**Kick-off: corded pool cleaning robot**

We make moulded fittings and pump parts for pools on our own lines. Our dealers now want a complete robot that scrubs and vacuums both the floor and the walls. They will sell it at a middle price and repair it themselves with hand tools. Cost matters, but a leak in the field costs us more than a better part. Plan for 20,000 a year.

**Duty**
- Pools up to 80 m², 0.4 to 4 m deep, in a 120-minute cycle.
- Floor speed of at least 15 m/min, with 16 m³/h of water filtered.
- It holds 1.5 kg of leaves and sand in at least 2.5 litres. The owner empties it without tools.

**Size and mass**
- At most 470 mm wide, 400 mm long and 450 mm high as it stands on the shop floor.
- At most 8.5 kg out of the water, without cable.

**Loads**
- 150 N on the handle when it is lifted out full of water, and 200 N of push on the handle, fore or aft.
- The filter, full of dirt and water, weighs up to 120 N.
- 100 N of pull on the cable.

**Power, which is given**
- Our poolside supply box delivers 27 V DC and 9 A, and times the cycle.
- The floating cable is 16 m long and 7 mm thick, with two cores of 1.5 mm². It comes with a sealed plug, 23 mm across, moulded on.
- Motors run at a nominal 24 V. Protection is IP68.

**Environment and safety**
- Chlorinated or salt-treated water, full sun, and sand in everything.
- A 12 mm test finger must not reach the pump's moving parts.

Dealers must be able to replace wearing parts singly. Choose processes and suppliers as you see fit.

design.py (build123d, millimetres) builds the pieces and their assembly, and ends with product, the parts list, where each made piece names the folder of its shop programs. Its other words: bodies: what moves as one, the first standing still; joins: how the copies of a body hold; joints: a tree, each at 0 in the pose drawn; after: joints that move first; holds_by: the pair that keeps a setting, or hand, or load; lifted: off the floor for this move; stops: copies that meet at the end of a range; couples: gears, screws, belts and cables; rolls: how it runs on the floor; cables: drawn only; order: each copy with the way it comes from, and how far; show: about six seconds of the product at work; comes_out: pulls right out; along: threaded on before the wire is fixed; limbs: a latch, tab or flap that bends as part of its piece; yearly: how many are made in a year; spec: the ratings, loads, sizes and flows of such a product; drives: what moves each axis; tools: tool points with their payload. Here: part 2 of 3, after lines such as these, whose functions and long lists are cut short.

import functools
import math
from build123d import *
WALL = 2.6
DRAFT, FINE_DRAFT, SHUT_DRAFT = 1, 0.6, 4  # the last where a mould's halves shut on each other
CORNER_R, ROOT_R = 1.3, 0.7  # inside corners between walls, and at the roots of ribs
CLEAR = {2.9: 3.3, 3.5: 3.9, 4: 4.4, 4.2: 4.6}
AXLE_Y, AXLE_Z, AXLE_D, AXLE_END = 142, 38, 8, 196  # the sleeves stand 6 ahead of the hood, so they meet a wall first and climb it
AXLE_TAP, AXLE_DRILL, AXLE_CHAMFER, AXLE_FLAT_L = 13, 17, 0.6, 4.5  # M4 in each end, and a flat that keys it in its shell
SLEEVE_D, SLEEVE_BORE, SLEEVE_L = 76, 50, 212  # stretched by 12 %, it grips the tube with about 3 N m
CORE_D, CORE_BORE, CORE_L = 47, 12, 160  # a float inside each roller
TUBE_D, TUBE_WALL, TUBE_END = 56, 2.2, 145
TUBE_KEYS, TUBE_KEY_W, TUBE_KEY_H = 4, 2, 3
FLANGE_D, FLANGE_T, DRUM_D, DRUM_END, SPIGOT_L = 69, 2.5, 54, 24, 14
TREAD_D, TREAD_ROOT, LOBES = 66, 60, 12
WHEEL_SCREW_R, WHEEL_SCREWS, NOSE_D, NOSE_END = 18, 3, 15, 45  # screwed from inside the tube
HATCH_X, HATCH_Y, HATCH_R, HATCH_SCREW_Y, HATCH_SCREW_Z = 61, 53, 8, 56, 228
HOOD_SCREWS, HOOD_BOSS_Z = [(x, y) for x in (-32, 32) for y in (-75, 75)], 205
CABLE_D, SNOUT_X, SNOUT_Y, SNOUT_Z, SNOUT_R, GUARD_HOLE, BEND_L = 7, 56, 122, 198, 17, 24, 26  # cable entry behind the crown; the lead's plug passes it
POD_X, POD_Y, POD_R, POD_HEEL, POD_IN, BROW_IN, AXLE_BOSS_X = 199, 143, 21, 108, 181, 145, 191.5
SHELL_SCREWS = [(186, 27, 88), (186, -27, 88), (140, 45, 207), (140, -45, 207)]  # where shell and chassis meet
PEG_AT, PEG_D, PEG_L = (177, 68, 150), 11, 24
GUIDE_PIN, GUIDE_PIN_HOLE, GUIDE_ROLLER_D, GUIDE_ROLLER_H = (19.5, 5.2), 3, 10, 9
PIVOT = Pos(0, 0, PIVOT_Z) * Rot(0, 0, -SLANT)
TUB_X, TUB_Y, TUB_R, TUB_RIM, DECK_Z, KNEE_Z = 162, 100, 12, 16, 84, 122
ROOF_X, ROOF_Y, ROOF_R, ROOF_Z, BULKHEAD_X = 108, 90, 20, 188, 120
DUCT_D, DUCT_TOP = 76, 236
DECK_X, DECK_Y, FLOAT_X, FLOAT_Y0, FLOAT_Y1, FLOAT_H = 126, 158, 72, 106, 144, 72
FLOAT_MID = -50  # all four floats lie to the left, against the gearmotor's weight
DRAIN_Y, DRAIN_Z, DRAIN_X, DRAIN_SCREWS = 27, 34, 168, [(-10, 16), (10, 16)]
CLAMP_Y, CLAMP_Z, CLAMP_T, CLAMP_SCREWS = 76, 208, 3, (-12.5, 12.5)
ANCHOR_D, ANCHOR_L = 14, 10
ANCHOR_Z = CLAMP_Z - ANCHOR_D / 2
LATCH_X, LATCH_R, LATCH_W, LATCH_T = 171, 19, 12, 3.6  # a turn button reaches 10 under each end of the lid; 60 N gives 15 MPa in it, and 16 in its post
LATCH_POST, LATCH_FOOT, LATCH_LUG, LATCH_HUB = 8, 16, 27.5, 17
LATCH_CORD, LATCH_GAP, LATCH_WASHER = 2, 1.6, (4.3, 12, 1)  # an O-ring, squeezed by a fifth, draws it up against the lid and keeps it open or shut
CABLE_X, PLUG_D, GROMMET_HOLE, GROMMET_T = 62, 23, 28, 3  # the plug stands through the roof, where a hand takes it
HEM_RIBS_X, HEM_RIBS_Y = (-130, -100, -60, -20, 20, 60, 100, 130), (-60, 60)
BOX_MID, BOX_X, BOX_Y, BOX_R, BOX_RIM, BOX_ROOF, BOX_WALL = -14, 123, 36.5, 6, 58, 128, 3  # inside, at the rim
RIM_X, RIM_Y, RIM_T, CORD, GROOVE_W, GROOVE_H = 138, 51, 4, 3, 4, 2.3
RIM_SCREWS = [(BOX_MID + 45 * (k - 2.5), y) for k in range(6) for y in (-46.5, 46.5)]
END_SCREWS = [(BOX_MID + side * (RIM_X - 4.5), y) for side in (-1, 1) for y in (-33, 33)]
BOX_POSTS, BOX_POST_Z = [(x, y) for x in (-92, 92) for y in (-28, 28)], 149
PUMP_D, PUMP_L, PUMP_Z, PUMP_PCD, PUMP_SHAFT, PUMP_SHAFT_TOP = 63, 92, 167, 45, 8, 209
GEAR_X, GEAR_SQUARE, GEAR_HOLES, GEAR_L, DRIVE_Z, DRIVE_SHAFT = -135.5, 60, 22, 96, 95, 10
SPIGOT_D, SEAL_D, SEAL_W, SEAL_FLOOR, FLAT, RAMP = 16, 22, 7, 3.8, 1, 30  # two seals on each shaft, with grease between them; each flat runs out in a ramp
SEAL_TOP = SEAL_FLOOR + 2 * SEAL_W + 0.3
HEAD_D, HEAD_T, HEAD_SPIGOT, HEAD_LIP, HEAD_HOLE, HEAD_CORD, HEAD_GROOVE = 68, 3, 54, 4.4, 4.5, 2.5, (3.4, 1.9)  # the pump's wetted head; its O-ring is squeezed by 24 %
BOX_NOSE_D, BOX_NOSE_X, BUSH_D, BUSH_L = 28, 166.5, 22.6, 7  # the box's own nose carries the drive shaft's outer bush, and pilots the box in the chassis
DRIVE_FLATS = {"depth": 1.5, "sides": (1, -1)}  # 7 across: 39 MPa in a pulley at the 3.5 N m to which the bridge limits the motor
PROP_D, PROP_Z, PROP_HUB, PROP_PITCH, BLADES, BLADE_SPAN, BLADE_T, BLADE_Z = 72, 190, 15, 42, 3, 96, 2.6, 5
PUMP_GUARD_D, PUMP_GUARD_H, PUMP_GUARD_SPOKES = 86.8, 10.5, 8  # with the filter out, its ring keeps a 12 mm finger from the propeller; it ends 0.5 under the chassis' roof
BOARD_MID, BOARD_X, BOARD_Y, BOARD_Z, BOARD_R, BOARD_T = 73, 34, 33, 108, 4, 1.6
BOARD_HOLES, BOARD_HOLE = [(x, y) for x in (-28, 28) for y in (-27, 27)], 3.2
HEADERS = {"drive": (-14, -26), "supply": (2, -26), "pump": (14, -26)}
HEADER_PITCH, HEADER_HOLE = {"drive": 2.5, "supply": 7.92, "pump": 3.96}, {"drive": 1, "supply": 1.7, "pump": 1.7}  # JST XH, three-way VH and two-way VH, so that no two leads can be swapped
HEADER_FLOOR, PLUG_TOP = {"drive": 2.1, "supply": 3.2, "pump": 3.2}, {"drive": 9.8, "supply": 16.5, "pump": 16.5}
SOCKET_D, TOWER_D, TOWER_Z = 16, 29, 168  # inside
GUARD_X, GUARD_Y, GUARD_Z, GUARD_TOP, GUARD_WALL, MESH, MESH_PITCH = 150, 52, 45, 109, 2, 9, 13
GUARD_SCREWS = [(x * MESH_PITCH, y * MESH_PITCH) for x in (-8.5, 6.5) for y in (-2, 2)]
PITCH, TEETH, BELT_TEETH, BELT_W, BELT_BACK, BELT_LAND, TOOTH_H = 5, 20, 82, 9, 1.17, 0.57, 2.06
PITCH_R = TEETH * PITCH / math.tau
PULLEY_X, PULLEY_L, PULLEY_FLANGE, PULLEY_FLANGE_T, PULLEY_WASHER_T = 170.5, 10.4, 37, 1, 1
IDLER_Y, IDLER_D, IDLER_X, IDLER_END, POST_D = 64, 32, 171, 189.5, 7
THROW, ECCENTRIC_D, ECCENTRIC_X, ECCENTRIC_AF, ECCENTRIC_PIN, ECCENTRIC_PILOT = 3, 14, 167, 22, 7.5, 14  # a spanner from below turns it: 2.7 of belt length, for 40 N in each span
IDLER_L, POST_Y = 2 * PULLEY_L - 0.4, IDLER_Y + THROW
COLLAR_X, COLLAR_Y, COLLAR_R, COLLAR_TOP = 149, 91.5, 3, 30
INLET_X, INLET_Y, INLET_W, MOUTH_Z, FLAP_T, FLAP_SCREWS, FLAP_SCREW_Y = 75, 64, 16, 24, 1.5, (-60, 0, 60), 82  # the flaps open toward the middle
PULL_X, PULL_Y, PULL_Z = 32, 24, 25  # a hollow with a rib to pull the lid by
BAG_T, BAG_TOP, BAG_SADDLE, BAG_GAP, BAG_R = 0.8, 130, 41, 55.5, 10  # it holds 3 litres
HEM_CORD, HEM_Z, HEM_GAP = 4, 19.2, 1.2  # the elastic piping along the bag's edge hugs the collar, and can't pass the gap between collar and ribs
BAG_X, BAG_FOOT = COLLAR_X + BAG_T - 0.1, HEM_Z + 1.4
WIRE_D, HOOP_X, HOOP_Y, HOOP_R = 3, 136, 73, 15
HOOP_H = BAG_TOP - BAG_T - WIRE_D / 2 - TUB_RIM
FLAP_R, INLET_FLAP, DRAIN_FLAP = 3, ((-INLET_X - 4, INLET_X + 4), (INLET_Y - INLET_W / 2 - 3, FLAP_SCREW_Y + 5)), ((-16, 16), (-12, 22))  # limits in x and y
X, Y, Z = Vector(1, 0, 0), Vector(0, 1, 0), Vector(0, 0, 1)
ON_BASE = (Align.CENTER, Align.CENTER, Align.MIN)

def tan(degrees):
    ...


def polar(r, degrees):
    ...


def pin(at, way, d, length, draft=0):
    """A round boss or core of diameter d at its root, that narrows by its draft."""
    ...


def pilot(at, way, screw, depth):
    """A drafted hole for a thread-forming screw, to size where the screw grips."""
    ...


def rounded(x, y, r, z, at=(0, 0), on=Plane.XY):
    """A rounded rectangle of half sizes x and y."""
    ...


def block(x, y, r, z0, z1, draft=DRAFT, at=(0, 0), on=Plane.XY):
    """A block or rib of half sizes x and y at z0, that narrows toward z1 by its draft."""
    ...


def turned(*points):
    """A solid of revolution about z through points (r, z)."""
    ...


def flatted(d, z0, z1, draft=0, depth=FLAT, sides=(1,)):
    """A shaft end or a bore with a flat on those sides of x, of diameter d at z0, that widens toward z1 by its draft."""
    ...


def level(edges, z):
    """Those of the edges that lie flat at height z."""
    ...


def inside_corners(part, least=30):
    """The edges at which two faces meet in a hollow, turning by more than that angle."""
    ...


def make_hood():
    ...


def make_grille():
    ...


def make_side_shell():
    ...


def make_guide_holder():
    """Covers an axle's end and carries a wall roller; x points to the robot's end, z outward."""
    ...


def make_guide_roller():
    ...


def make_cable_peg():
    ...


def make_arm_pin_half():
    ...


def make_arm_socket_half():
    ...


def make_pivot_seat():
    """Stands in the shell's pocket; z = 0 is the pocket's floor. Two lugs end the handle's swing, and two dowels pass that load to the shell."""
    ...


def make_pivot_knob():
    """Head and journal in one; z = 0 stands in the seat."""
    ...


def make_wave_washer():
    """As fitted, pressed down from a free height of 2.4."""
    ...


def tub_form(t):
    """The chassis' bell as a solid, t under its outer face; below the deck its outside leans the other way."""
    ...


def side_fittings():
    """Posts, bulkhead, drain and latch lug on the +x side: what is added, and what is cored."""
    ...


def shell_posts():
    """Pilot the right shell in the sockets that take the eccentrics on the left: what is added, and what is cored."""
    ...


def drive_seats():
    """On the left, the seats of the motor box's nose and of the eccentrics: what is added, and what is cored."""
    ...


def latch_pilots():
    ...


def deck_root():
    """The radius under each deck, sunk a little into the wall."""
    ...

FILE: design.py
def make_chassis():
    more, less = side_fittings()
    r, deck = DUCT_D / 2, DECK_Z + WALL
    float_y, float_half = (FLOAT_Y0 + FLOAT_Y1) / 2, (FLOAT_Y1 - FLOAT_Y0) / 2
    with BuildPart() as room:  # its ribs stand on the bag's hem, and keep the cloth off the walls
        add(tub_form(WALL))
        foot = HEM_Z + HEM_CORD / 2 + 0.4
        with PolarLocations(0, 2):
            add([block(0.6, 6, 0, foot, ROOF_Z, -FINE_DRAFT, (x, COLLAR_Y + HEM_GAP + 6)) for x in HEM_RIBS_X], mode=Mode.SUBTRACT)
            add([block(6, 0.6, 0, foot, ROOF_Z, -FINE_DRAFT, (COLLAR_X + HEM_GAP + 6.6, y)) for y in HEM_RIBS_Y], mode=Mode.SUBTRACT)
        for x, y in BOX_POSTS[2:]:  # the motor box's far posts slide into two half collars
            half = turned((4.2, -3), (5.7, -3), (5.9, 0.5), (4.05, 0.5)) - block(5, 8, 0, 1, -4, -DRAFT, (5, 0))
            add(Pos(x, y, BOX_POST_Z) * half, mode=Mode.SUBTRACT)
    with BuildPart() as tub:
        add(tub_form(0))
        add(block(DECK_X, DECK_Y, 16, DECK_Z, deck))
        for y in (-float_y, float_y):  # pockets for the trim floats
            add(block(FLOAT_X + 2.2, float_half + 2.2, 3, deck - 1, deck + 14, at=(FLOAT_MID, y)))
            add(block(FLOAT_X, float_half, 1.5, deck, deck + 15, -DRAFT, (FLOAT_MID, y)), mode=Mode.SUBTRACT)
        with PolarLocations(0, 2):
            add(more)
        add(shell_posts()[0] + drive_seats()[0])
        add(pin((0, 0, DUCT_TOP), -Z, DUCT_D + 2 * WALL, DUCT_TOP - ROOF_Z + 1, -FINE_DRAFT))
        add([pin((0, y, HATCH_SCREW_Z - 2.4), -Z, 8, HATCH_SCREW_Z - ROOF_Z - 1, -DRAFT) for y in (-HATCH_SCREW_Y, HATCH_SCREW_Y)])
        add([pin((CABLE_X + x, CLAMP_Y, CLAMP_Z), -Z, 6.8, CLAMP_Z - ROOF_Z + 1, -FINE_DRAFT) for x in CLAMP_SCREWS])
        add(block(ANCHOR_D / 2 + 3.2, ANCHOR_L / 2 + 3.2, 1.5, ROOF_Z - 1, CLAMP_Z, at=(CABLE_X, CLAMP_Y)))
        for z in (deck, ROOF_Z):
            fillet(level(inside_corners(tub), z), CORNER_R)
        fillet(inside_corners(tub).filter_by(lambda edge: abs(edge.center().X) > ROOF_X and KNEE_Z < edge.center().Z < HOOD_BOSS_Z - 5), ROOT_R)  # bulkheads
        fillet(inside_corners(tub).filter_by(lambda edge: abs(edge.center().X) > COLLAR_X and edge.center().Z < IDLER_Z + 10), ROOT_R)  # drains, latch lugs and posts
        add(deck_root())
        add(block(ANCHOR_D / 2 + 0.1, ANCHOR_L / 2 + 0.1, 0, ROOF_Z, CLAMP_Z + 1, -FINE_DRAFT, (CABLE_X, CLAMP_Y)), mode=Mode.SUBTRACT)
        add(block(1, ANCHOR_L / 2 + 1, 0, ROOF_Z - 1, ANCHOR_Z - ANCHOR_D / 2, at=(CABLE_X, CLAMP_Y)))
        add(block(CABLE_D / 2 + 0.2, ANCHOR_L, 0, ANCHOR_Z - CABLE_D / 2 - 0.2, CLAMP_Z + 1, -DRAFT, (CABLE_X, CLAMP_Y)), mode=Mode.SUBTRACT)
        add(pin((CABLE_X, 0, ROOF_Z - WALL), Z, GROMMET_HOLE + 6, GROMMET_T, DRAFT))
        add(room.part, mode=Mode.SUBTRACT)
        fillet(level(inside_corners(tub), ROOF_Z - WALL), CORNER_R)
        fillet(inside_corners(tub).filter_by(lambda edge: edge.bounding_box().size.Z > DECK_Z and abs(abs(edge.center().X) - HEM_RIBS_X[-1]) > 5), ROOT_R)  # ribs, but for those that run out in the corners
        add(turned((0, DUCT_TOP + 1), (r, DUCT_TOP + 1), (r + 0.55, ROOF_Z - 1), (r + 2.2, ROOF_Z - WALL - 0.1), (0, ROOF_Z - WALL - 0.1)), mode=Mode.SUBTRACT)
        with PolarLocations(0, 2):
            add(less, mode=Mode.SUBTRACT)
        holes = [*shell_posts()[1], *drive_seats()[1], *latch_pilots(), pin((CABLE_X, 0, ROOF_Z - 4), Z, GROMMET_HOLE, 6)]
        holes += [pin((x, y, HOOD_BOSS_Z - 4), Z, CLEAR[3.5], 5) for x, y in HOOD_SCREWS]
        holes += [pilot((CABLE_X + x, CLAMP_Y, CLAMP_Z), -Z, 3.5, 20) for x in CLAMP_SCREWS]
        holes += [pin((x, y, BOX_POST_Z - 1), Z, CLEAR[3.5], 5) for x, y in BOX_POSTS]
        for y in (-HATCH_SCREW_Y, HATCH_SCREW_Y):
            holes += [pin((0, y, ROOF_Z - 4), Z, 4.8, 25, DRAFT), pilot((0, y, HATCH_SCREW_Z - 2.4), -Z, 3.5, 20)]
        add(holes, mode=Mode.SUBTRACT)
    return tub.part


def make_cable_clamp():
    with BuildPart() as clamp:  # keeps the lead's anchor in its cradle
        with BuildSketch():
            SlotCenterToCenter(CLAMP_SCREWS[1] - CLAMP_SCREWS[0], 10)
            with Locations(*[(x, 0) for x in CLAMP_SCREWS]):
                Circle(CLEAR[3.5] / 2, mode=Mode.SUBTRACT)
        extrude(amount=CLAMP_T, taper=DRAFT)
    return clamp.part


def make_lid_latch():
    """A turn button on a post of the chassis; z = 0 is the face that carries the lid, and its edges are ramps"""
    under, r, bore = TUB_RIM - WALL, LATCH_HUB / 2, LATCH_POST / 2 + 0.15
    floor, top, cup = LATCH_FOOT + LATCH_GAP - under, LATCH_LUG - 0.2 - under, LATCH_WASHER[1] / 2 + 0.4
    with BuildPart() as latch:
        with BuildSketch(Plane.XY.offset(-LATCH_T)):
            SlotOverall(2 * LATCH_R, LATCH_W)
        extrude(amount=LATCH_T, taper=DRAFT)
        chamfer(latch.edges().group_by(Axis.Z)[-1], 0.9)
        add(turned((0, -LATCH_T), (r + 0.1, -LATCH_T), (r - 0.1, floor + 1.5), (bore + 2.6, floor + 3.2), (bore + 2.5, top), (0, top)))
        add(turned((0, -LATCH_T), (cup + 0.15, -LATCH_T), (cup, floor), (bore, floor), (bore + 0.1, top - 0.5), (bore + 0.5, top), (0, top)), mode=Mode.SUBTRACT)
    return latch.part


def make_trim_float():
    with BuildPart() as foam:  # closed-cell polyethylene of 150 kg/m3, a little wider than its pocket
        Box(2 * FLOAT_X - 1, FLOAT_Y1 - FLOAT_Y0 + 1, FLOAT_H, align=ON_BASE)
    return foam.part


def flap_outline(x, y, holes):
    with BuildPart() as flap:
        with BuildSketch():
            with Locations((sum(x) / 2, sum(y) / 2)):
                RectangleRounded(x[1] - x[0], y[1] - y[0], FLAP_R)
            with Locations(*holes):
                Circle(CLEAR[2.9] / 2, mode=Mode.SUBTRACT)
        extrude(amount=FLAP_T)
    return flap.part


def make_drain_flap():
    return flap_outline(*DRAIN_FLAP, DRAIN_SCREWS)


# Motor unit

@functools.cache
def box_form(t):
    """The room in the motor box, grown by t."""
    with BuildPart() as form:
        add(block(BOX_X + t, BOX_Y + t, BOX_R + t, BOX_RIM, BOX_ROOF + t, at=(BOX_MID, 0)))
        fillet(level(form.edges(), BOX_ROOF + t), BOX_WALL / 2 + t)
        add(pin((0, 0, PUMP_Z + t), -Z, PUMP_D + 2.4 + 2 * t, PUMP_Z - BOX_ROOF + 1, -DRAFT))
        add(pin((CABLE_X, 0, TOWER_Z + t), -Z, TOWER_D + 2 * t, TOWER_Z + t - BOX_ROOF + 1, -DRAFT))
    return form.part


def pump_holes():
    return [polar(PUMP_PCD / 2, 45 + 90 * k) for k in range(4)]


def gear_holes():
    return [(y, z) for y in (-GEAR_HOLES, GEAR_HOLES) for z in (-GEAR_HOLES, GEAR_HOLES)]


def nose_bore():
    """From the gearhead's face outward, on one core: the bore for its spigot, the seat of two DIN 3760 seals, and that of the bush."""
    bore, seat, bush, end = SPIGOT_D / 2 + 0.05, SEAL_D / 2, BUSH_D / 2, BOX_NOSE_X + GEAR_X
    steps = [(bore, -1), (bore, SEAL_FLOOR), (seat - 0.1, SEAL_FLOOR), (seat + 0.05, SEAL_TOP), (bush, end - BUSH_L - 0.5), (bush, end - 0.5), (bush + 0.4, end)]
    return Plane((GEAR_X, 0, DRIVE_Z), z_dir=-X) * turned((0, -1), *steps, (0, end))


def drive_end_holes():
    return [nose_bore(), *[pin((GEAR_X + 1, y, DRIVE_Z + z), -X, CLEAR[4], 7) for y, z in gear_holes()]]


def make_motor_box():
    mid, roof, end = (BOX_MID, 0), BOX_ROOF + BOX_WALL, BOX_MID - BOX_X
    with BuildPart() as box:
        add(box_form(BOX_WALL))
        add(block(RIM_X, RIM_Y, 12, BOX_RIM, BOX_RIM + RIM_T, at=mid))
        add([pin((x, y, BOX_POST_Z), -Z, 7.8, BOX_POST_Z - roof + 1, -DRAFT) for x, y in BOX_POSTS])
        nose, r = BOX_NOSE_X + GEAR_X, BOX_NOSE_D / 2
        add(Plane((GEAR_X, 0, DRIVE_Z), z_dir=-X) * turned((0, 2), (r + 0.25, 2), (r - 0.06, nose - 1.5), (r - 0.8, nose), (0, nose)))
        add(box_form(0), mode=Mode.SUBTRACT)
        add([pin((BOARD_MID + x, y, BOARD_Z), Z, 5.8, BOX_ROOF - BOARD_Z + 1, -DRAFT) for x, y in BOARD_HOLES])
        fillet(inside_corners(box), BOX_WALL / 2)
        fillet(level(box.edges(), TOWER_Z + BOX_WALL), 1.5 * BOX_WALL)
        add([pin((x, y, BOX_RIM + 1), Z, 7.8, 15, DRAFT) for x, y in RIM_SCREWS + END_SCREWS])
        add([block(4, 1.1, 0, BOX_RIM + 1, BOX_RIM + 15, at=(x - math.copysign(6, x), y)) for x, y in END_SCREWS])
        add([block(1.1, 3.5, 0, BOX_RIM + 1, BOX_RIM + 15, at=(x, y - math.copysign(5.5, y))) for x, y in RIM_SCREWS])
        add(pin((0, 0, PUMP_Z + HEAD_LIP), -Z, HEAD_D + 2, HEAD_LIP - 1, -DRAFT))
        add([pin((GEAR_X - 5, y, DRIVE_Z + z), X, 10, 3, -DRAFT) for y, z in gear_holes()])
        add([block((GEAR_X - end + 1) / 2, 4, 0, DRIVE_Z - GEAR_HOLES - 5, BOX_ROOF + 1, 0, ((GEAR_X + end - 1) / 2, y)) for y in (-GEAR_HOLES, GEAR_HOLES)])  # lands for the gearhead
        with BuildSketch(Plane.XY.offset(BOX_RIM)):
            with Locations(mid):
                for out, mode in ((2 + GROOVE_W, Mode.ADD), (2, Mode.SUBTRACT)):
                    RectangleRounded(2 * (BOX_X + out), 2 * (BOX_Y + out), BOX_R + out, mode=mode)
        extrude(amount=GROOVE_H, mode=Mode.SUBTRACT)
        fillet(level(box.edges(), BOX_RIM + GROOVE_H), ROOT_R)
        holes = [*drive_end_holes(), pin((CABLE_X, 0, TOWER_Z - 1), Z, SOCKET_D + 0.2, 5)]
        holes += [pin((0, 0, PUMP_Z - 1), Z, HEAD_SPIGOT + 0.2, HEAD_LIP + 2), pin((0, 0, PUMP_Z + HEAD_LIP - HEAD_GROOVE[1]), Z, HEAD_SPIGOT + 2 * HEAD_GROOVE[0], 3)]
        holes += [pilot((x, y, BOX_RIM), Z, 3.5, 14) for x, y in RIM_SCREWS + END_SCREWS]
        holes += [pilot((x, y, BOX_POST_Z), -Z, 3.5, BOX_POST_Z - roof) for x, y in BOX_POSTS]
        holes += [pilot((BOARD_MID + x, y, BOARD_Z), Z, 2.9, BOX_ROOF - BOARD_Z) for x, y in BOARD_HOLES]
        add(holes, mode=Mode.SUBTRACT)
    return box.part


def head_outline():
    """The pump head's section, r and z from the motor's face: its spigot, its flange and boss, and its bore."""
    spigot, r, boss, seat, bore, top = HEAD_SPIGOT / 2, HEAD_D / 2, SEAL_D / 2 + 3, SEAL_D / 2, SPIGOT_D / 2 + 0.05, HEAD_LIP + HEAD_T
    under = [(spigot - 0.5, 0), (spigot, 0.5), (spigot, HEAD_LIP), (r, HEAD_LIP)]
    over = [(r, top - 1.5), (r - 1.5, top), (boss + 1, top), (boss, top + 1), (boss, SEAL_TOP - 1), (boss - 1, SEAL_TOP)]
    inside = [(seat + 0.4, SEAL_TOP), (seat, SEAL_TOP - 1), (seat, SEAL_FLOOR), (bore, SEAL_FLOOR), (bore, 0)]
    return under, over, inside


def make_pump_head():
    """Screwed metal to metal on the pump motor, with the box's lip between them; it carries the seals, and the motor's heat into the water"""
    with BuildPart() as head:
        add(turned(*[p for run in head_outline() for p in run]))
        add([pin((x, y, 0), Z, HEAD_HOLE, HEAD_LIP + HEAD_T) for x, y in pump_holes()], mode=Mode.SUBTRACT)
    return head.part


def make_pump_guard():
    """Pressed on the pump head's boss; z = 0 lies on the head's flange, and the spokes pass between the pump screws"""
    boss, end = SEAL_D / 2 + 3, PUMP_GUARD_D / 2
    with BuildPart() as guard:
        add(turned((boss, 1.5), (boss + 2.2, 1.5), (boss + 2, PUMP_GUARD_H), (boss - 0.08, PUMP_GUARD_H)))
        add(turned((end - 2.4, 0), (end, 0), (end - 0.05, 2), (end - 2.35, 2)))
        with PolarLocations((boss + end) / 2, PUMP_GUARD_SPOKES, 180 / PUMP_GUARD_SPOKES):
            add(block((end - boss) / 2 - 1.3, 0.9, 0, 0, PUMP_GUARD_H))
    return guard.part


def make_drive_bush():
    """Pressed into the box's nose; z = 0 is the nose's end. It runs in water with 0.2 of play, and the first pulley keeps it in"""
    r, bore, end = BUSH_D / 2 + 0.045, DRIVE_SHAFT / 2 + 0.1, PULLEY_X - BOX_NOSE_X - 0.4
    return turned((bore + 0.4, -BUSH_L), (7.2, -BUSH_L), (7.3, -1), (9.2, -1), (9.3, -BUSH_L), (r - 0.5, -BUSH_L), (r, 1 - BUSH_L), (r, 0), (r + 1.5, 0), (r + 1.5, 1.2), (7.4, 1.2), (7.3, end), (bore + 0.3, end), (bore + 0.06, end - 0.3), (bore, -1.5), (bore + 0.06, 0.5 - BUSH_L))


def make_box_lid():
    mid, under, foot = (BOX_MID, 0), BOX_RIM - BOX_WALL, GUARD_Z + GUARD_WALL
    with BuildPart() as lid:
        add(block(RIM_X, RIM_Y, 12, BOX_RIM, under, at=mid))
        add(block(BOX_X - 0.3, BOX_Y - 0.3, BOX_R, BOX_RIM, BOX_RIM + 3, 4, mid))  # locates it in the box
        add(block(BOX_X - 2.5, BOX_Y - 2.5, BOX_R - 2, BOX_RIM, BOX_RIM + 4, -DRAFT, mid), mode=Mode.SUBTRACT)
        add([block(BOX_X + 5, 1.1, 0, under + 1, under - 6, at=(BOX_MID, y)) for y in (-38, 0, 38)])
        add([block(1.1, 38, 0, under + 1, under - 6, at=(BOX_MID + x, 0)) for x in (-BOX_X - 3, *range(-90, 91, 45), BOX_X + 3)])
        add([pin((x, y, foot), Z, 7.4, under - foot + 1, -DRAFT) for x, y in GUARD_SCREWS])
        add([pilot((x, y, foot), Z, 3.5, under - foot) for x, y in GUARD_SCREWS], mode=Mode.SUBTRACT)
        add([pin((x, y, under - 1), Z, CLEAR[3.5], 5) for x, y in RIM_SCREWS + END_SCREWS], mode=Mode.SUBTRACT)
    return lid.part


def cord_ring(x, y, r, d):
    """An endless cord laid as a rounded rectangle."""
    path = rounded(x, y, r, 0).wire()
    with BuildPart() as ring:
        with BuildSketch(Plane(path @ 0, z_dir=path % 0)):
            Circle(d / 2)
        sweep(path=path)
    return ring.part


def make_box_gasket():
    out = 2 + GROOVE_W / 2  # the lid squeezes it by 23 %, and it fills 79 % of the groove
    return cord_ring(BOX_X + out, BOX_Y + out, BOX_R + out, CORD)


def make_pump_motor():
    r = PUMP_D / 2
    with BuildPart() as motor:
        add(turned((0, -20), (PUMP_SHAFT / 2 + 0.05, -20), (PUMP_SHAFT / 2 + 0.05, 3), (SPIGOT_D / 2 - 0.4, 3), (SPIGOT_D / 2, 2.6), (SPIGOT_D / 2, 0), (r - 1, 0), (r, -1), (r, -10), (r - 0.4, -10.5), (r, -11), (r, 14 - PUMP_L), (r - 1, 13 - PUMP_L), (r - 1.5, 2 - PUMP_L), (r - 3.5, -PUMP_L), (12, -PUMP_L), (11, -PUMP_L - 4), (0, -PUMP_L - 4)))
        with Locations((0, 22, -PUMP_L - 2), (0, -22, -PUMP_L - 2)):
            Box(9, 16, 5)  # brush holders with their terminals
        add([pin((x, y, 0), -Z, 4, 10) for x, y in pump_holes()], mode=Mode.SUBTRACT)
    return motor.part


def motor_shaft(d, flat_from, end, depth=FLAT, sides=(1,)):
    with BuildPart() as shaft:
        add(pin((0, 0, -19.5), Z, d, end + 19.5))
        chamfer(shaft.edges().filter_by(GeomType.CIRCLE).group_by(Axis.Z)[-1], 0.5)
        for side in sides:
            with BuildSketch(Plane.XZ):
                flat = d / 2 - depth
                Polygon(*[(side * x, z) for x, z in ((flat, end + 1), (flat, flat_from), (flat + 3, flat_from - 3 / tan(RAMP)), (flat + 3, end + 1))][::side], align=None)
            extrude(amount=d, both=True, mode=Mode.SUBTRACT)
        add(pin((0, 0, end), -Z, 4, 13), mode=Mode.SUBTRACT)
    return shaft.part


def make_pump_shaft():
    return motor_shaft(PUMP_SHAFT, PROP_Z - PUMP_Z, PUMP_SHAFT_TOP - PUMP_Z)


def make_gearmotor():
    bore = DRIVE_SHAFT / 2 + 0.05
    with BuildPart() as motor:
        add(block(GEAR_SQUARE / 2, GEAR_SQUARE / 2, 6, -14, 0, 0))
        add(turned((0, 3), (SPIGOT_D / 2 - 0.4, 3), (SPIGOT_D / 2, 2.6), (SPIGOT_D / 2, -1), (29, -1), (29, -35), (28, -36), (28, 12 - GEAR_L), (27, 11 - GEAR_L), (27, 2 - GEAR_L), (25, -GEAR_L), (0, -GEAR_L)))
        with Locations((0, 20, -GEAR_L - 2), (0, -20, -GEAR_L - 2)):
            Box(4.8, 1, 6)  # terminals
        add([pin((0, 0, -20), Z, 2 * bore, 25), *[pin((x, y, 0), -Z, 4, 12) for x, y in gear_holes()]], mode=Mode.SUBTRACT)
    return motor.part


def make_drive_shaft():
    return motor_shaft(DRIVE_SHAFT, PULLEY_X + GEAR_X, PULLEY_X + 2 * PULLEY_L + GEAR_X, **DRIVE_FLATS)


def shaft_seal(d):
    """DIN 3760 lip seal with its 0.3 of oversize; the spring side at +z faces the water, which presses it onto its shoulder."""
    r, h = d / 2, (SEAL_D + 0.3 - d) / 2
    case = [(0.93, 0), (1, 0.1), (1, 0.9), (0.93, 1), (0.76, 1), (0.72, 0.95), (0.72, 0.28)]
    lip = [(0.3, 0.28), (0.25, 0.42), (0.3, 0.56), (0.4, 0.62), (0.4, 0.72), (0.3, 0.78), (0.3, 0.95), (0.23, 0.95), (-0.03, 0.72), (0.2, 0.28), (-0.02, 0.1), (-0.02, 0.04), (0.22, 0)]
    return turned(*[(r + a * h, b * SEAL_W) for a, b in case], *[(r + a * SEAL_W, b * SEAL_W) for a, b in lip])


def blade(low, high, root=PROP_HUB / 2 - 1.5, tip=PROP_D / 2, beyond=0):
    """A screw surface between two heights about the blade's middle; it lifts the water when it turns anticlockwise."""
    with BuildPart() as part:
        for k in range(7):
            angle = (BLADE_SPAN + 2 * beyond) * k / 6 - beyond
            z = BLADE_Z + PROP_PITCH * angle / 360
            with BuildSketch(Plane.XZ.rotated((0, 0, -angle))):
                Polygon((root, z + low), (tip, z + low), (tip, z + high), (root, z + high), align=None)
        loft()
    return part.part


def make_propeller():
    r, top = PROP_HUB / 2, PUMP_SHAFT_TOP - PROP_Z
    with BuildPart() as propeller:
        add(turned((0, 0), (r - 0.5, 0), (r, 1), (r - 0.25, top), (r - 2.5, top + 3), (0, top + 3)))
        with PolarLocations(0, BLADES):
            add(blade(-BLADE_T / 2, BLADE_T / 2))
            add(blade(-20, 0, r - 1.5, r + 1) & pin((0, 0, 1), Z, PROP_HUB + 0.1, top, -DRAFT))  # under a blade the hub is drafted the other way
        add([flatted(PUMP_SHAFT + 0.05, top, 0, FINE_DRAFT), pin((0, 0, top), Z, CLEAR[4], 4)], mode=Mode.SUBTRACT)
    return propeller.part


def make_control_board():
    with BuildPart() as board:
        with BuildSketch():
            RectangleRounded(2 * BOARD_X, 2 * BOARD_Y, BOARD_R)
            with Locations(*BOARD_HOLES):
                Circle(BOARD_HOLE / 2, mode=Mode.SUBTRACT)
            for name, at in HEADERS.items():
                with Locations(at), GridLocations(HEADER_PITCH[name], 0, 2, 1):
                    Circle(HEADER_HOLE[name] / 2, mode=Mode.SUBTRACT)
        extrude(amount=BOARD_T)
    return board.part


def vh_header(name):
    """JST VH, with the wall that keys and latches the plug."""
    pitch = HEADER_PITCH[name]
    with BuildPart() as header:
        Box(pitch + 3.9, 6.5, HEADER_FLOOR[name], align=ON_BASE)
        with Locations((0, 3.8, 0)):
            Box(pitch + 2, 1.2, 9.4, align=ON_BASE)
        with Locations((0, 0, -3.5)), GridLocations(pitch, 0, 2, 1):
            Box(1.1, 1.1, 14.5, align=ON_BASE)
    return header.part


def vh_plug(name):
    with BuildPart() as plug:
        with Locations((0, 0, HEADER_FLOOR[name])):
            Box(HEADER_PITCH[name] + 3.9, 6.3, PLUG_TOP[name] - HEADER_FLOOR[name], align=ON_BASE)
            with GridLocations(HEADER_PITCH[name], 0, 2, 1):
                Box(1.1, 1.1, 8.3, align=ON_BASE, mode=Mode.SUBTRACT)
    return plug.part


def make_board_header():
    return vh_header("pump")  # B2P-VH


def make_lead_plug():
    return vh_plug("pump")  # VHR-2N


def make_supply_header():
    return vh_header("supply")  # B2P3-VH: three ways, the middle one without a pin


def make_supply_lead_plug():
    return vh_plug("supply")  # VHR-3N


def make_drive_header():
    with BuildPart() as header:  # JST B2B-XH-A; its pins stand off the middle of the shroud, which keys the plug
        with Locations((0, -0.5, 0)):
            Box(7.4, 5.75, 7, align=ON_BASE)
        with Locations((0, -0.5, HEADER_FLOOR["drive"])):
            Box(5.9, 4.3, 7, align=ON_BASE, mode=Mode.SUBTRACT)
        with Locations((0, 0, -3.4)), GridLocations(HEADER_PITCH["drive"], 0, 2, 1):
            Box(0.64, 0.64, 9.8, align=ON_BASE)
    return header.part


def make_drive_lead_plug():
    floor = HEADER_FLOOR["drive"]
    with BuildPart() as plug:  # JST XHP-2
        with Locations((0, -0.5, floor)):
            Box(5.7, 4.1, PLUG_TOP["drive"] - floor, align=ON_BASE)
        with Locations((0, 0, floor)), GridLocations(HEADER_PITCH["drive"], 0, 2, 1):
            Box(0.64, 0.64, 5, align=ON_BASE, mode=Mode.SUBTRACT)
    return plug.part


def make_power_socket():
    r = SOCKET_D / 2
    with BuildPart() as socket:  # z = 0 lies on its sealing washer
        add(turned((0, -12), (r - 0.7, -12), (r, -11.3), (r, 0), (11.5, 0), (11.5, 3), (9, 3), (9, 12), (6, 12), (6, 4), (0, 4)))
        add([pin((x, 0, -15), Z, 2.4, 4) for x in (-2, 2)])  # solder cups
    return socket.part


def make_socket_nut():
    with BuildPart() as nut:
        with BuildSketch():
            RegularPolygon(10, 6, major_radius=False)
            Circle(SOCKET_D / 2, mode=Mode.SUBTRACT)
        extrude(amount=4)
    return nut.part


def make_power_plug():
    r = PLUG_D / 2
    return turned((0, 4), (5.9, 4), (5.9, 12), (9, 12), (9, 3.5), (r - 0.8, 3.5), (r, 5), (r, 26), (8, 28), (7.5, 31), (5, 35), (0, 35))


def make_supply_connector():
    return turned((0, 0), (5, 0), (7.5, 10), (8, 26), (11.5, 27), (11.5, 44), (9, 44), (9, 36), (0, 36))


def make_bend_guard():
    r, bore = GUARD_HOLE / 2, CABLE_D / 2 + 0.1
    ribs = [(r - 1 - 0.25 * z - notch, z + step) for z in range(4, 24, 4) for notch, step in ((0, 0), (0, 2), (1, 2.3), (1, 3.7))]
    return turned((bore, -WALL - 2.5), (r - 0.5, -WALL - 2.5), (r + 1.2, -WALL), (r, -WALL), (r, 0), (r + 2.5, 0), (r + 2.5, 2.5), *ribs, (bore + 1, BEND_L), (bore, BEND_L))


def make_grommet():
    r, bore = GROMMET_HOLE / 2, PLUG_D / 2 - 0.15
    return turned((bore, -GROMMET_T - 2.5), (r - 0.5, -GROMMET_T - 2.5), (r + 1, -GROMMET_T - 0.4), (r + 1, -GROMMET_T), (r, -GROMMET_T), (r, 0), (r + 2, 0), (r + 2, 1), (r + 1, 2), (bore + 0.8, 2), (bore, 1))


def mesh_columns():
    return [MESH_PITCH * (k + 0.5) for k in range(-11, 11)]


def guard_length():
    """All between the guard's ends; from the middle of the floor up they lean in, where the mould's halves shut."""
    parting = GUARD_Z + GUARD_WALL / 2
    half = [(GUARD_X, GUARD_Z), (GUARD_X, parting), (GUARD_X - (GUARD_TOP - parting) * tan(SHUT_DRAFT), GUARD_TOP)]
    with BuildPart() as room:
        with BuildSketch(Plane.XZ):
            Polygon(*half, *[(-x, z) for x, z in half[::-1]], align=None)
        extrude(amount=4 * GUARD_Y, both=True)
    return room.part


def make_motor_guard():
    floor, lean = GUARD_Z + GUARD_WALL, (GUARD_TOP - GUARD_Z) * tan(DRAFT)
    with BuildPart() as guard:
        with BuildSketch(Plane.YZ):
            for less, mode in ((0, Mode.ADD), (GUARD_WALL, Mode.SUBTRACT)):
                y = GUARD_Y + GUARD_WALL - less
                with BuildLine():
                    FilletPolyline((-y - lean, GUARD_TOP), (-y, GUARD_Z + less), (y, GUARD_Z + less), (y + lean, GUARD_TOP), radius=7 - less)
                    Line((y + lean, GUARD_TOP), (-y - lean, GUARD_TOP))
                make_face(mode=mode)
        extrude(amount=GUARD_X + 1, both=True)
        add(guard_length(), mode=Mode.INTERSECT)
        places = [(x, MESH_PITCH * k) for x in mesh_columns() for k in range(-3, 4)]
        holes = [pin((*p, GUARD_Z), Z, CLEAR[3.5], 3) if p in GUARD_SCREWS else Solid.make_box(MESH, MESH, 4, Plane((p[0] - MESH / 2, p[1] - MESH / 2, GUARD_Z - 1))) for p in places]
        holes += [Solid.make_box(MESH, 4 * GUARD_Y, MESH, Plane((x - MESH / 2, -2 * GUARD_Y, floor + 9 + MESH_PITCH * k))) for x in mesh_columns() for k in range(4)]
        add(holes, mode=Mode.SUBTRACT)
    return guard.part


# Belt drive

def belt_runs(idler_z):
    """The rear belt's pitch line, clockwise about the drive shaft: for each wheel its centre, signed radius, first angle and wrap, and the run that follows."""
    wheels = [((0, 0), PITCH_R), ((AXLE_Y, AXLE_Z - DRIVE_Z), PITCH_R), ((IDLER_Y, idler_z - DRIVE_Z), -IDLER_D / 2 - BELT_BACK)]
    runs = []
    for (a, ra), (b, rb) in zip(wheels, wheels[1:] + wheels[:1]):
        span = math.dist(a, b)
        runs.append((math.atan2(b[1] - a[1], b[0] - a[0]) + math.acos((ra - rb) / span), math.sqrt(span ** 2 - (ra - rb) ** 2)))
    return [(c, r, runs[k - 1][0], math.copysign(1, r) * (runs[k - 1][0] - runs[k][0]) % math.tau, runs[k][1]) for k, (c, r) in enumerate(wheels)]


def idler_height():
    """With its eccentric half way, a guide roller just takes up its belt."""
    low, high = 40, 58
    for _ in range(30):
        mid = (low + high) / 2
        low, high = (mid, high) if sum(abs(r) * wrap + run for _, r, _, wrap, run in belt_runs(mid)) < BELT_TEETH * PITCH else (low, mid)
    return low


IDLER_Z = idler_height()
BELT = belt_runs(IDLER_Z)
BELT_START = (BELT[0][2] - math.pi / 2) % math.tau * PITCH_R  # a tooth lies on top of the drive pulley
ROLLER_PHASE = math.degrees(BELT[1][2] - (BELT_START - PITCH_R * BELT[0][3] - BELT[0][4]) % PITCH / PITCH_R)


def on_belt(s, out):
    """The point s along the pitch line and out toward the belt's back."""
    s %= BELT_TEETH * PITCH
    for k, ((y, z), r, first, wrap, run) in enumerate(BELT):
        round_it = min(s, abs(r) * wrap)
        angle, s = first - round_it / r, s - round_it
        if s <= run or k == len(BELT) - 1:
            return y + (r + out) * math.cos(angle) + s * math.sin(angle), z + (r + out) * math.sin(angle) - s * math.cos(angle)
        s -= run


def make_belt():
    with BuildPart() as belt:
        with BuildSketch():
            with BuildLine():
                s = 0
                for _, r, _, wrap, run in BELT:
                    arc = abs(r) * wrap
                    ThreePointArc(*[on_belt(s + arc * f, BELT_BACK) for f in (0, 0.5, 1)])
                    Line(on_belt(s + arc, BELT_BACK), on_belt(s + arc + run if r > 0 else 0, BELT_BACK))
                    s += arc + run
            make_face()
            with BuildLine():
                for k in range(BELT_TEETH):
                    s, then = (BELT_START + PITCH * (n % BELT_TEETH) for n in (k, k + 1))
                    ThreePointArc(on_belt(s - 1.55, -BELT_LAND), on_belt(s, -BELT_LAND - TOOTH_H), on_belt(s + 1.55, -BELT_LAND))
                    Line(on_belt(s + 1.55, -BELT_LAND), on_belt(then - 1.55, -BELT_LAND))
            make_face(mode=Mode.SUBTRACT)
        extrude(amount=BELT_W / 2, both=True)
    return belt.part


def pulley_teeth(z0, z1):
    """An H5M pulley with a groove on +x; drafted, and true to size half way along."""
    step, less = 360 / TEETH, (z1 - z0) / 2 * tan(0.75)
    with BuildPart() as teeth:
        for z, off in ((z0, -less), (z1, less)):
            tip = PITCH_R - BELT_LAND - off
            mouth = math.degrees((1.75 + off) / tip)
            with BuildSketch(Plane.XY.offset(z)):
                with BuildLine():
                    for a in (step * k for k in range(TEETH)):
                        ThreePointArc(polar(tip, a - mouth), polar(tip - TOOTH_H - 0.1, a), polar(tip, a + mouth))
                        ThreePointArc(polar(tip, a + mouth), polar(tip, a + step / 2), polar(tip, a + step - mouth))
                make_face()
        loft(ruled=True)
    return teeth.part


def make_drive_pulley():
    with BuildPart() as pulley:
        Cylinder(PULLEY_FLANGE / 2, PULLEY_FLANGE_T, align=ON_BASE)
        add(pulley_teeth(PULLEY_FLANGE_T, PULLEY_L))
        add([turned((8, 2.4), (10.6, 2.4), (10.8, PULLEY_L), (7.8, PULLEY_L)), flatted(DRIVE_SHAFT + 0.05, 0, PULLEY_L, FINE_DRAFT, **DRIVE_FLATS)], mode=Mode.SUBTRACT)
    return pulley.part


def make_pulley_washer():
    with BuildPart() as washer:
        with BuildSketch():
            Circle(PULLEY_FLANGE / 2)
            Circle(CLEAR[4] / 2, mode=Mode.SUBTRACT)
        extrude(amount=PULLEY_WASHER_T)
    return washer.part


def make_belt_guide():
    """Hub, web and rim; the rim overhangs the shell's socket."""
    r, bore, mid, hub = IDLER_D / 2, ECCENTRIC_D / 2 + 0.2, IDLER_L / 2, IDLER_END - IDLER_X - 0.3
    rim = [(r - 2.3, mid - 1.2), (r - 2.1, 0), (r - 0.4, 0), (r - 0.1, 0.5), (r, mid), (r - 0.1, IDLER_L - 0.5), (r - 0.4, IDLER_L), (r - 2.1, IDLER_L), (r - 2.3, mid + 1.2)]
    return turned((bore + 0.4, 0), (bore + 2.2, 0), (bore + 2.4, mid - 1.2), *rim, (bore + 2.4, mid + 1.2), (bore + 2.2, hub), (bore + 0.4, hub), (bore + 0.08, hub - 0.5), (bore, mid), (bore + 0.1, 0.5))


def make_guide_eccentric():
    """Stands in the chassis and the left shell, and carries a guide roller off its axis; a screw from inside the bell clamps it. z = 0 lies on the chassis' boss."""
    collar, end = IDLER_X - ECCENTRIC_X - 0.3, IDLER_END - ECCENTRIC_X - 0.2
    with BuildPart() as eccentric:
        with BuildSketch():
            RegularPolygon(ECCENTRIC_AF / 2, 6, major_radius=False)
        extrude(amount=collar, taper=DRAFT)
        add(pin((THROW, 0, collar), Z, ECCENTRIC_D + 0.15, end - collar, FINE_DRAFT))
        add(turned((0, -4), (ECCENTRIC_PIN / 2 - 0.5, -4), (ECCENTRIC_PIN / 2 - 0.04, -3.5), (ECCENTRIC_PIN / 2, 0), (0, 0)))
        add(turned((0, end), (POST_D / 2, end), (POST_D / 2 - 0.04, end + 3.3), (POST_D / 2 - 0.7, end + 4), (0, end + 4)))
        add([pilot((0, 0, -4), Z, 3.5, ECCENTRIC_PILOT), pin((0, 0, end + 4), -Z, 3.3, end + 8 - ECCENTRIC_PILOT, FINE_DRAFT), pin((THROW + 3, 0, 0), Z, 4.2, end - 2.2, FINE_DRAFT)], mode=Mode.SUBTRACT)
    return eccentric.part


# Rollers: z is the axle; for the wheel pieces z = 0 is the tube's end

def tube_bore():
    with BuildSketch() as bore:
        Circle(TUBE_D / 2 - TUBE_WALL)
        with PolarLocations(TUBE_D / 2 - TUBE_WALL, TUBE_KEYS):
            Rectangle(2 * TUBE_KEY_H, TUBE_KEY_W, mode=Mode.SUBTRACT)
    return bore.sketch


def make_roller_tube():
    with BuildPart() as tube:
        with BuildSketch():
            Circle(TUBE_D / 2)
            add(tube_bore(), mode=Mode.SUBTRACT)
        extrude(amount=TUBE_END, both=True)
    return tube.part


def make_sleeve():
    with BuildPart() as sleeve:  # PVA foam, stretched over the tube
        Cylinder(SLEEVE_D / 2, SLEEVE_L)
        Cylinder(SLEEVE_BORE / 2, SLEEVE_L, mode=Mode.SUBTRACT)
    return sleeve.part


def make_roller_float():
    with BuildPart() as core:  # the same foam as the trim floats; the tube's keys grip it
        Cylinder(CORE_D / 2, CORE_L)
        Cylinder(CORE_BORE / 2, CORE_L, mode=Mode.SUBTRACT)
    return core.part

def make_wheel_hub():
    """Its spigot slides onto the tube's keys; the side shells keep it in."""
    spigot, drum = TUBE_D / 2 - TUBE_WALL - 0.32, DRUM_D / 2
    with BuildPart() as hub:
        add(turned((AXLE_D / 2 + 0.6, 0), (spigot - 2.3, 0), (spigot - 2.1, -SPIGOT_L), (spigot - 0.7, -SPIGOT_L), (spigot - 0.12, 2 - SPIGOT_L), (spigot, -2.3), (spigot, 0), (FLANGE_D / 2 - 0.6, 0), (FLANGE_D / 2, 0.6), (FLANGE_D / 2, FLANGE_T),
                   (drum, FLANGE_T), (drum - 0.25, DRUM_END), (drum - 2.1, DRUM_END), (drum - 2.35, FLANGE_T), (AXLE_D / 2 + 0.6, FLANGE_T)))
        Torus(spigot + ROOT_R, ROOT_R, mode=Mode.SUBTRACT)  # the spigot's radius is sunk, so that the tube's sawn end lies on the flange
        fillet(inside_corners(hub), CORNER_R)
        with PolarLocations(spigot, TUBE_KEYS):
            add(block(4, TUBE_KEY_W / 2 + 0.15, 0, 0, -SPIGOT_L - 1, -DRAFT), mode=Mode.SUBTRACT)
        with PolarLocations(WHEEL_SCREW_R, WHEEL_SCREWS):
            Hole(CLEAR[3.5] / 2, 4)
        with PolarLocations(WHEEL_SCREW_R - 1, WHEEL_SCREWS, 60):
            Hole(4.5, 4)  # lets the tube flood and drain
    return hub.part


def make_tread():
    step = 360 / LOBES
    with BuildPart() as tread:
        with BuildSketch(Plane.XY.offset(FLANGE_T + 0.3)):
            with BuildLine():
                waist = (TREAD_D + 2 * TREAD_ROOT) / 6
                for a in (step * k for k in range(LOBES)):
                    ThreePointArc(polar(waist, a - 0.33 * step), polar(TREAD_D / 2, a), polar(waist, a + 0.33 * step))
                    ThreePointArc(polar(waist, a + 0.33 * step), polar(TREAD_ROOT / 2, a + step / 2), polar(waist, a + 0.67 * step))
            make_face()
            Circle(DRUM_D / 2 - 0.35, mode=Mode.SUBTRACT)
        extrude(amount=DRUM_END - FLANGE_T - 0.6)
        chamfer(level(tread.edges(), FLANGE_T + 0.3).sort_by(SortBy.LENGTH)[-1], 1)  # leads it onto the drum, and clears the drum's root
    return tread.part


def wheel_disc():
    face, r, bore, lip = DRUM_END + FLANGE_T, FLANGE_D / 2, AXLE_D / 2 + 1, DRUM_D / 2 - 2.35
    with BuildPart() as disc:
        add(turned((bore + 0.2, DRUM_END), (r, DRUM_END), (r, face - 0.6), (r - 0.6, face), (NOSE_D / 2, face), (NOSE_D / 2 - 0.25, NOSE_END), (bore + 0.3, NOSE_END), (bore + 0.07, NOSE_END - 0.5), (bore, NOSE_END - 6.3), (bore, NOSE_END - 9)))
        add(turned((lip - 1.6, DRUM_END + 1), (lip - 1.5, DRUM_END - 2.5), (lip - 0.4, DRUM_END - 2.5), (lip, DRUM_END - 1.5), (lip, DRUM_END + 1)))  # centres it in the drum
        with PolarLocations(WHEEL_SCREW_R, WHEEL_SCREWS):
            add(pin((0, 0, FLANGE_T), Z, 6.6, DRUM_END - FLANGE_T + 1, -FINE_DRAFT))
            add(pilot((0, 0, FLANGE_T), Z, 3.5, DRUM_END - FLANGE_T), mode=Mode.SUBTRACT)
        with PolarLocations(WHEEL_SCREW_R - 1, WHEEL_SCREWS, 60):
            add(pin((0, 0, DRUM_END), Z, 4, FLANGE_T), mode=Mode.SUBTRACT)
    return disc.part


def make_wheel_disc():
    return wheel_disc()


def make_pulley_disc():
    face, end = DRUM_END + FLANGE_T, NOSE_END + 2
    with BuildPart() as ring:
        add(pulley_teeth(face, end))
        add(pin((0, 0, face), Z, 21.4, end - face, -DRAFT), mode=Mode.SUBTRACT)
    with BuildPart() as disc:
        add([wheel_disc(), ring.part])
    return disc.part


def make_axle():
    with BuildPart() as axle:
        Cylinder(AXLE_D / 2, 2 * AXLE_END)  # bright bar, h9
        chamfer(axle.edges().filter_by(GeomType.CIRCLE), AXLE_CHAMFER)
        for side in (1, -1):
            add(Plane((0, 0, side * AXLE_END), z_dir=-Z * side) * turned((0, 0), (2, 0), (2, AXLE_TAP), (1.65, AXLE_TAP), (1.65, AXLE_DRILL), (0, AXLE_DRILL + 1)), mode=Mode.SUBTRACT)
        with Locations(*[(AXLE_D / 2, 0, side * AXLE_END) for side in (1, -1)]):
            Box(2 * FLAT, AXLE_D, 2 * AXLE_FLAT_L, mode=Mode.SUBTRACT)
    return axle.part


# Bottom lid and filter

def make_bottom_lid():
    under = TUB_RIM - WALL
    screws, legs = [(x, FLAP_SCREW_Y) for x in FLAP_SCREWS], [(x, HOOP_Y) for x in (-HOOP_X, HOOP_X)]
    posts = [pin((x, y, top), -Z, 6.6, top - TUB_RIM + 1, -DRAFT) for places, top in ((screws, MOUTH_Z), (legs, COLLAR_TOP)) for x, y in places]
    sockets = [pilot((*at, MOUTH_Z), -Z, 2.9, MOUTH_Z - TUB_RIM + 0.6) for at in screws] + [pin((*at, TUB_RIM), Z, WIRE_D + 0.15, COLLAR_TOP, -FINE_DRAFT) for at in legs]
    with BuildPart() as lid:
        add(block(TUB_X, TUB_Y, TUB_R, TUB_RIM, under))
        add(block(COLLAR_X, COLLAR_Y, COLLAR_R, TUB_RIM, COLLAR_TOP))
        add(block(COLLAR_X - 2.3, COLLAR_Y - 2.3, 1.5, TUB_RIM, COLLAR_TOP + 1, -DRAFT), mode=Mode.SUBTRACT)
        add([block(COLLAR_X - 1, 1, 0, TUB_RIM - 1, TUB_RIM + 7, at=(0, y)) for y in (-40, 0, 40)] + [block(1, COLLAR_Y - 1, 0, TUB_RIM - 1, TUB_RIM + 7, at=(x, 0)) for x in (-100, 100)])
        add(block(PULL_X + WALL, PULL_Y + WALL, 8 + WALL, TUB_RIM - 1, PULL_Z + WALL, 3))
        fillet(level(lid.edges(), PULL_Z + WALL), CORNER_R + WALL)
        add(block(PULL_X, PULL_Y, 8, under, PULL_Z, 3), mode=Mode.SUBTRACT)
        add(block(PULL_X + 1, 1.3, 0, PULL_Z + 1, under + 0.5))
        with PolarLocations(0, 2):
            add([block(INLET_X + 2.6, INLET_W / 2 + 2.6, 6, TUB_RIM - 1, MOUTH_Z, at=(0, INLET_Y)), *posts])
        fillet(inside_corners(lid).filter_by(lambda edge: edge.length > 3), CORNER_R)  # all but the tops of the ribs
        with PolarLocations(0, 2):
            add([block(INLET_X, INLET_W / 2, 3.4, MOUTH_Z, under, -DRAFT, (0, INLET_Y)), *sockets], mode=Mode.SUBTRACT)
    return lid.part


def make_inlet_flap():
    return flap_outline(*INLET_FLAP, [(x, FLAP_SCREW_Y) for x in FLAP_SCREWS])


def make_filter_hoop():
    """Holds a pocket of the bag up; its legs are set in the lid's sockets with epoxy"""
    with BuildPart() as hoop:
        with BuildLine(Plane.XZ):
            FilletPolyline((-HOOP_X, 0), (-HOOP_X, HOOP_H), (HOOP_X, HOOP_H), (HOOP_X, 0), radius=HOOP_R)
        with BuildSketch():
            with Locations((-HOOP_X, 0)):
                Circle(WIRE_D / 2)
        sweep()
    return hoop.part


def bag_corners(t=0):
    """The bag's section from hem to hem, t under its face: two pockets, and a saddle under the motor guard. Each corner is y, z and its radius."""
    hem, lean = COLLAR_Y + BAG_T - 0.1 - t, 2
    half = [(hem, BAG_FOOT, 0), (hem - lean, BAG_TOP - t, BAG_R + BAG_T - t), (BAG_GAP + lean + t, BAG_TOP - t, BAG_R + BAG_T - t), (BAG_GAP + t, BAG_SADDLE - t, BAG_R + t)]
    return half + [(-y, z, r) for y, z, r in half[::-1]]


def bag_section(t):
    with BuildSketch() as section:
        Polygon(*[(y, z) for y, z, _ in bag_corners(t)], align=None)
        for y, z, r in bag_corners(t)[1:-1]:
            fillet(section.vertices().sort_by_distance((y, z, 0))[0], r)
    return section.sketch


def make_hem_cord():
    out = HEM_CORD / 2 - 0.4
    return cord_ring(COLLAR_X + out, COLLAR_Y + out, COLLAR_R + out, HEM_CORD)


def make_filter_bag():
    """The bag's band: one flat panel, folded from hem to hem."""
    with BuildPart() as band:
        with BuildSketch(Plane.YZ):
            add(bag_section(0))
            add(bag_section(BAG_T), mode=Mode.SUBTRACT)
        extrude(amount=BAG_X, both=True)
    return band.part


def make_bag_end():
    """A flat panel, overlocked into each end of the band."""
    with BuildPart() as panel:
        extrude(bag_section(BAG_T), amount=BAG_T)
    return panel.part


# Standard parts

def screw(d, length, point):
    """Pan head with a cross recess: ISO 7045, or a thread-forming screw with its point."""
    r, head, high = d / 2, d if not point else 0.95 * d, 0.775 * d if not point else 0.83 * d
    tip = [(0.1 * d, -length), (r, 0.8 * d - length)] if point else [(r - 0.45, -length), (r, 0.48 - length)]
    with BuildPart() as part:
        add(turned((0, -length), *tip, (r, 0), (head, 0), (head, 0.5 * high), (0.85 * head, 0.8 * high), (0.6 * head, high), (0, high)))
        with Locations((0, 0, high)):
            Box(d, 0.2 * d, 1.2 * high, mode=Mode.SUBTRACT)
            Box(0.2 * d, d, 1.2 * high, mode=Mode.SUBTRACT)
    return part.part


def o_ring(bore, cord):
    with BuildPart() as ring:
        Torus((bore + cord) / 2, cord / 2)
    return ring.part


def washer(bore, d, t):
    return turned((bore / 2, 0), (d / 2, 0), (d / 2, t), (bore / 2, t))


def flanged_bush(bore, length, flange):
    r, run = bore / 2, bore / 2 + 0.04  # it comes oversize, and its bore is E10 once pressed into a seat of the nominal size
    return turned((run, 1 - length), (r + 0.55, 1 - length), (r + 1.04, 1.8 - length), (r + 1.04, 0), (flange / 2, 0), (flange / 2, 1), (r + 0.3, 1), (run, 0.7))


def grooved_pin(d, length):
    """ISO 8746, with a round head; its three ridges, which bite into the hole, are left off"""
    return turned((0, -length), (d / 2 - 0.2, -length), (d / 2, 0.9 - length), (d / 2, 0), (2.6, 0), (2.3, 0.9), (1.4, 1.55), (0, 1.8))


# Places

def facing(at, way, x_dir=None):
    """Puts a piece's origin at a point, with its z along way."""
    return Location(Plane(at, x_dir=x_dir, z_dir=way))


SIDES = [Rot(0, 0, 0), Rot(0, 0, 180)]  # right, left
ENDS = (-1, 1)  # front, rear
ROLLERS = [facing((0, end * AXLE_Y, AXLE_Z), X, (0, end * math.cos(math.radians(ROLLER_PHASE)), math.sin(math.radians(ROLLER_PHASE)))) for end in ENDS]
WHEELS = [roller * turn * Pos(0, 0, TUBE_END) for roller in ROLLERS for turn in (Rot(0, 0, 0), Rot(180, 0, 0))]  # front right, front left, rear right, rear left
GUIDES = [facing((side * POD_X, end * AXLE_Y, AXLE_Z), X * side, Y * end) for side in (1, -1) for end in ENDS]
GUIDE_AXES = [(guide * Pos(GUIDE_PIN[0], 0, GUIDE_PIN[1])).position for guide in GUIDES]
PIVOTS = [side * PIVOT * facing((0, 0, 0), X, Y) for side in SIDES]
DRAINS = [side * facing((DRAIN_X, DRAIN_Y, DRAIN_Z), X, Y) for side in SIDES]
DRIVE = facing((0, 0, DRIVE_Z), -X, Z)
BOARD = Pos(BOARD_MID, 0, BOARD_Z) * Rot(180, 0, 0)
ON_BOARD = {name: BOARD * Pos(x, y, BOARD_T) for name, (x, y) in HEADERS.items()}
SOCKET_Z = TOWER_Z + BOX_WALL + 1
LATCHES = [side * Pos(LATCH_X, 0, 0) for side in SIDES]
HEAD_TOP = PUMP_Z + HEAD_LIP + HEAD_T
BELT_X = [-PULLEY_X - k * PULLEY_L - (PULLEY_L + PULLEY_FLANGE_T) / 2 for k in range(2)]
SUPPLY_END = (-20, 330, 11.5)  # the 16 m floating cable to the supply box plugs in here

if __name__ == "__main__":
    side_shell, hub, tread, sleeve, tube, axle = make_side_shell(), make_wheel_hub(), make_tread(), make_sleeve(), make_roller_tube(), make_axle()
    disc, pulley_disc, pulley, belt, belt_guide = make_wheel_disc(), make_pulley_disc(), make_drive_pulley(), make_belt(), make_belt_guide()
    holder, guide_roller, pin_half, socket_half = make_guide_holder(), make_guide_roller(), make_arm_pin_half(), make_arm_socket_half()
    seat, knob, wave_washer, trim_float, roller_float = make_pivot_seat(), make_pivot_knob(), make_wave_washer(), make_trim_float(), make_roller_float()
    inlet_flap, drain_flap, hoop = make_inlet_flap(), make_drain_flap(), make_filter_hoop()
    long, middle, short, small, large = screw(3.5, 16, True), screw(3.5, 13, True), screw(3.5, 9.5, True), screw(2.9, 9.5, True), screw(4.2, 13, True)
    m4x12, m4x16, sealing_washer, bush, guide_pin = screw(4, 12, False), screw(4, 16, False), washer(4.2, 9, 1), flanged_bush(AXLE_D, 10, 15), grooved_pin(GUIDE_PIN_HOLE, 16)
    eccentric, bag_end, pump_seal, drive_seal = make_guide_eccentric(), make_bag_end(), shaft_seal(PUMP_SHAFT), shaft_seal(DRIVE_SHAFT)
    latch, latch_ring, latch_washer = make_lid_latch(), o_ring(LATCH_POST, LATCH_CORD), washer(*LATCH_WASHER)
    assembly = Compound(children=[
        Pos() * make_chassis(),  # Chassis-1
        Pos() * make_hood(),  # Hood-1
        *[facing((x, y, HOOD_BOSS_Z - WALL), -Z) * long for x, y in HOOD_SCREWS],  # Hood screw
        Pos() * make_grille(),  # Grille-1
        *[Pos(0, end * HATCH_SCREW_Y, HATCH_SCREW_Z) * long for end in ENDS],  # Grille screw
        *[side * side_shell for side in SIDES],  # Side shell
        *[side * facing((x + WALL, y, z), X) * long for side in SIDES for x, y, z in SHELL_SCREWS],  # Shell screw
        SIDES[1] * facing(PEG_AT, X) * make_cable_peg(),  # Cable peg-1
        SIDES[1] * facing(Vector(PEG_AT) - X * WALL, -X) * long,  # Peg screw-1
        *[place * holder for place in GUIDES],  # Guide holder
        *[Pos(at) * guide_roller for at in GUIDE_AXES],  # Guide roller
        *[Pos(at + Z * (GUIDE_ROLLER_H / 2 + 3.35)) * guide_pin for at in GUIDE_AXES],  # Guide pin
        *[place * Pos(0, 0, 2.5) * m4x16 for place in GUIDES],  # Axle screw
        *[Pos(FLOAT_MID, end * (FLOAT_Y0 + FLOAT_Y1) / 2, DECK_Z + WALL) * trim_float for end in ENDS],  # Trim float
        *[place * drain_flap for place in DRAINS],  # Drain flap
        *[place * Pos(y, z, FLAP_T) * small for place in DRAINS for y, z in DRAIN_SCREWS],  # Drain screw
        Pos() * make_motor_box(),  # Motor box-1
        Pos(BOX_MID, 0, BOX_RIM + GROOVE_H - CORD / 2) * make_box_gasket(),  # Box gasket-1
        Pos() * make_box_lid(),  # Box lid-1
        *[facing((x, y, BOX_RIM - BOX_WALL), -Z) * long for x, y in RIM_SCREWS + END_SCREWS],  # Rim screw
        *[Pos(x, y, BOX_POST_Z + WALL) * long for x, y in BOX_POSTS],  # Box screw
        Pos(0, 0, PUMP_Z) * make_pump_motor(),  # Pump motor-1
        Pos(0, 0, PUMP_Z) * make_pump_shaft(),  # Pump shaft-1
        Pos(0, 0, PUMP_Z) * make_pump_head(),  # Pump head-1
        Pos(0, 0, HEAD_TOP) * make_pump_guard(),  # Pump guard-1
        Pos(0, 0, PUMP_Z + HEAD_LIP - HEAD_GROOVE[1] / 2) * o_ring(HEAD_SPIGOT, HEAD_CORD),  # Head ring-1
        *[Pos(0, 0, PUMP_Z + SEAL_FLOOR + k * SEAL_W) * pump_seal for k in range(2)],  # Pump seal
        *[Pos(x, y, HEAD_TOP) * sealing_washer for x, y in pump_holes()],  # Sealing washer
        *[Pos(x, y, HEAD_TOP + 1) * m4x16 for x, y in pump_holes()],  # Pump screw
        Pos(0, 0, PROP_Z) * make_propeller(),  # Propeller-1
        Pos(0, 0, PUMP_SHAFT_TOP + 3) * m4x12,  # Propeller screw-1
        DRIVE * Pos(0, 0, -GEAR_X) * make_gearmotor(),  # Gearmotor-1
        DRIVE * Pos(0, 0, -GEAR_X) * make_drive_shaft(),  # Drive shaft-1
        *[DRIVE * Pos(0, 0, SEAL_FLOOR + k * SEAL_W - GEAR_X) * drive_seal for k in range(2)],  # Drive seal
        *[DRIVE * Pos(x, y, 5 - GEAR_X) * sealing_washer for x, y in gear_holes()],  # Sealing washer
        *[DRIVE * Pos(x, y, 6 - GEAR_X) * m4x16 for x, y in gear_holes()],  # Gearmotor screw
        DRIVE * Pos(0, 0, BOX_NOSE_X) * make_drive_bush(),  # Drive bush-1
        *[DRIVE * Pos(0, 0, PULLEY_X + k * PULLEY_L) * pulley for k in range(2)],  # Drive pulley
        DRIVE * Pos(0, 0, PULLEY_X + 2 * PULLEY_L) * make_pulley_washer(),  # Pulley washer-1
        DRIVE * Pos(0, 0, PULLEY_X + 2 * PULLEY_L + PULLEY_WASHER_T) * m4x12,  # Pulley screw-1
        *[facing((x, 0, DRIVE_Z), X * end, Y * end) * belt for x, end in zip(BELT_X, ENDS)],  # Belt
        *[facing((-IDLER_X, end * IDLER_Y, IDLER_Z), -X) * belt_guide for end in ENDS],  # Belt guide
        *[facing((-ECCENTRIC_X, end * POST_Y, IDLER_Z), -X, -Y * end) * eccentric for end in ENDS],  # Guide eccentric
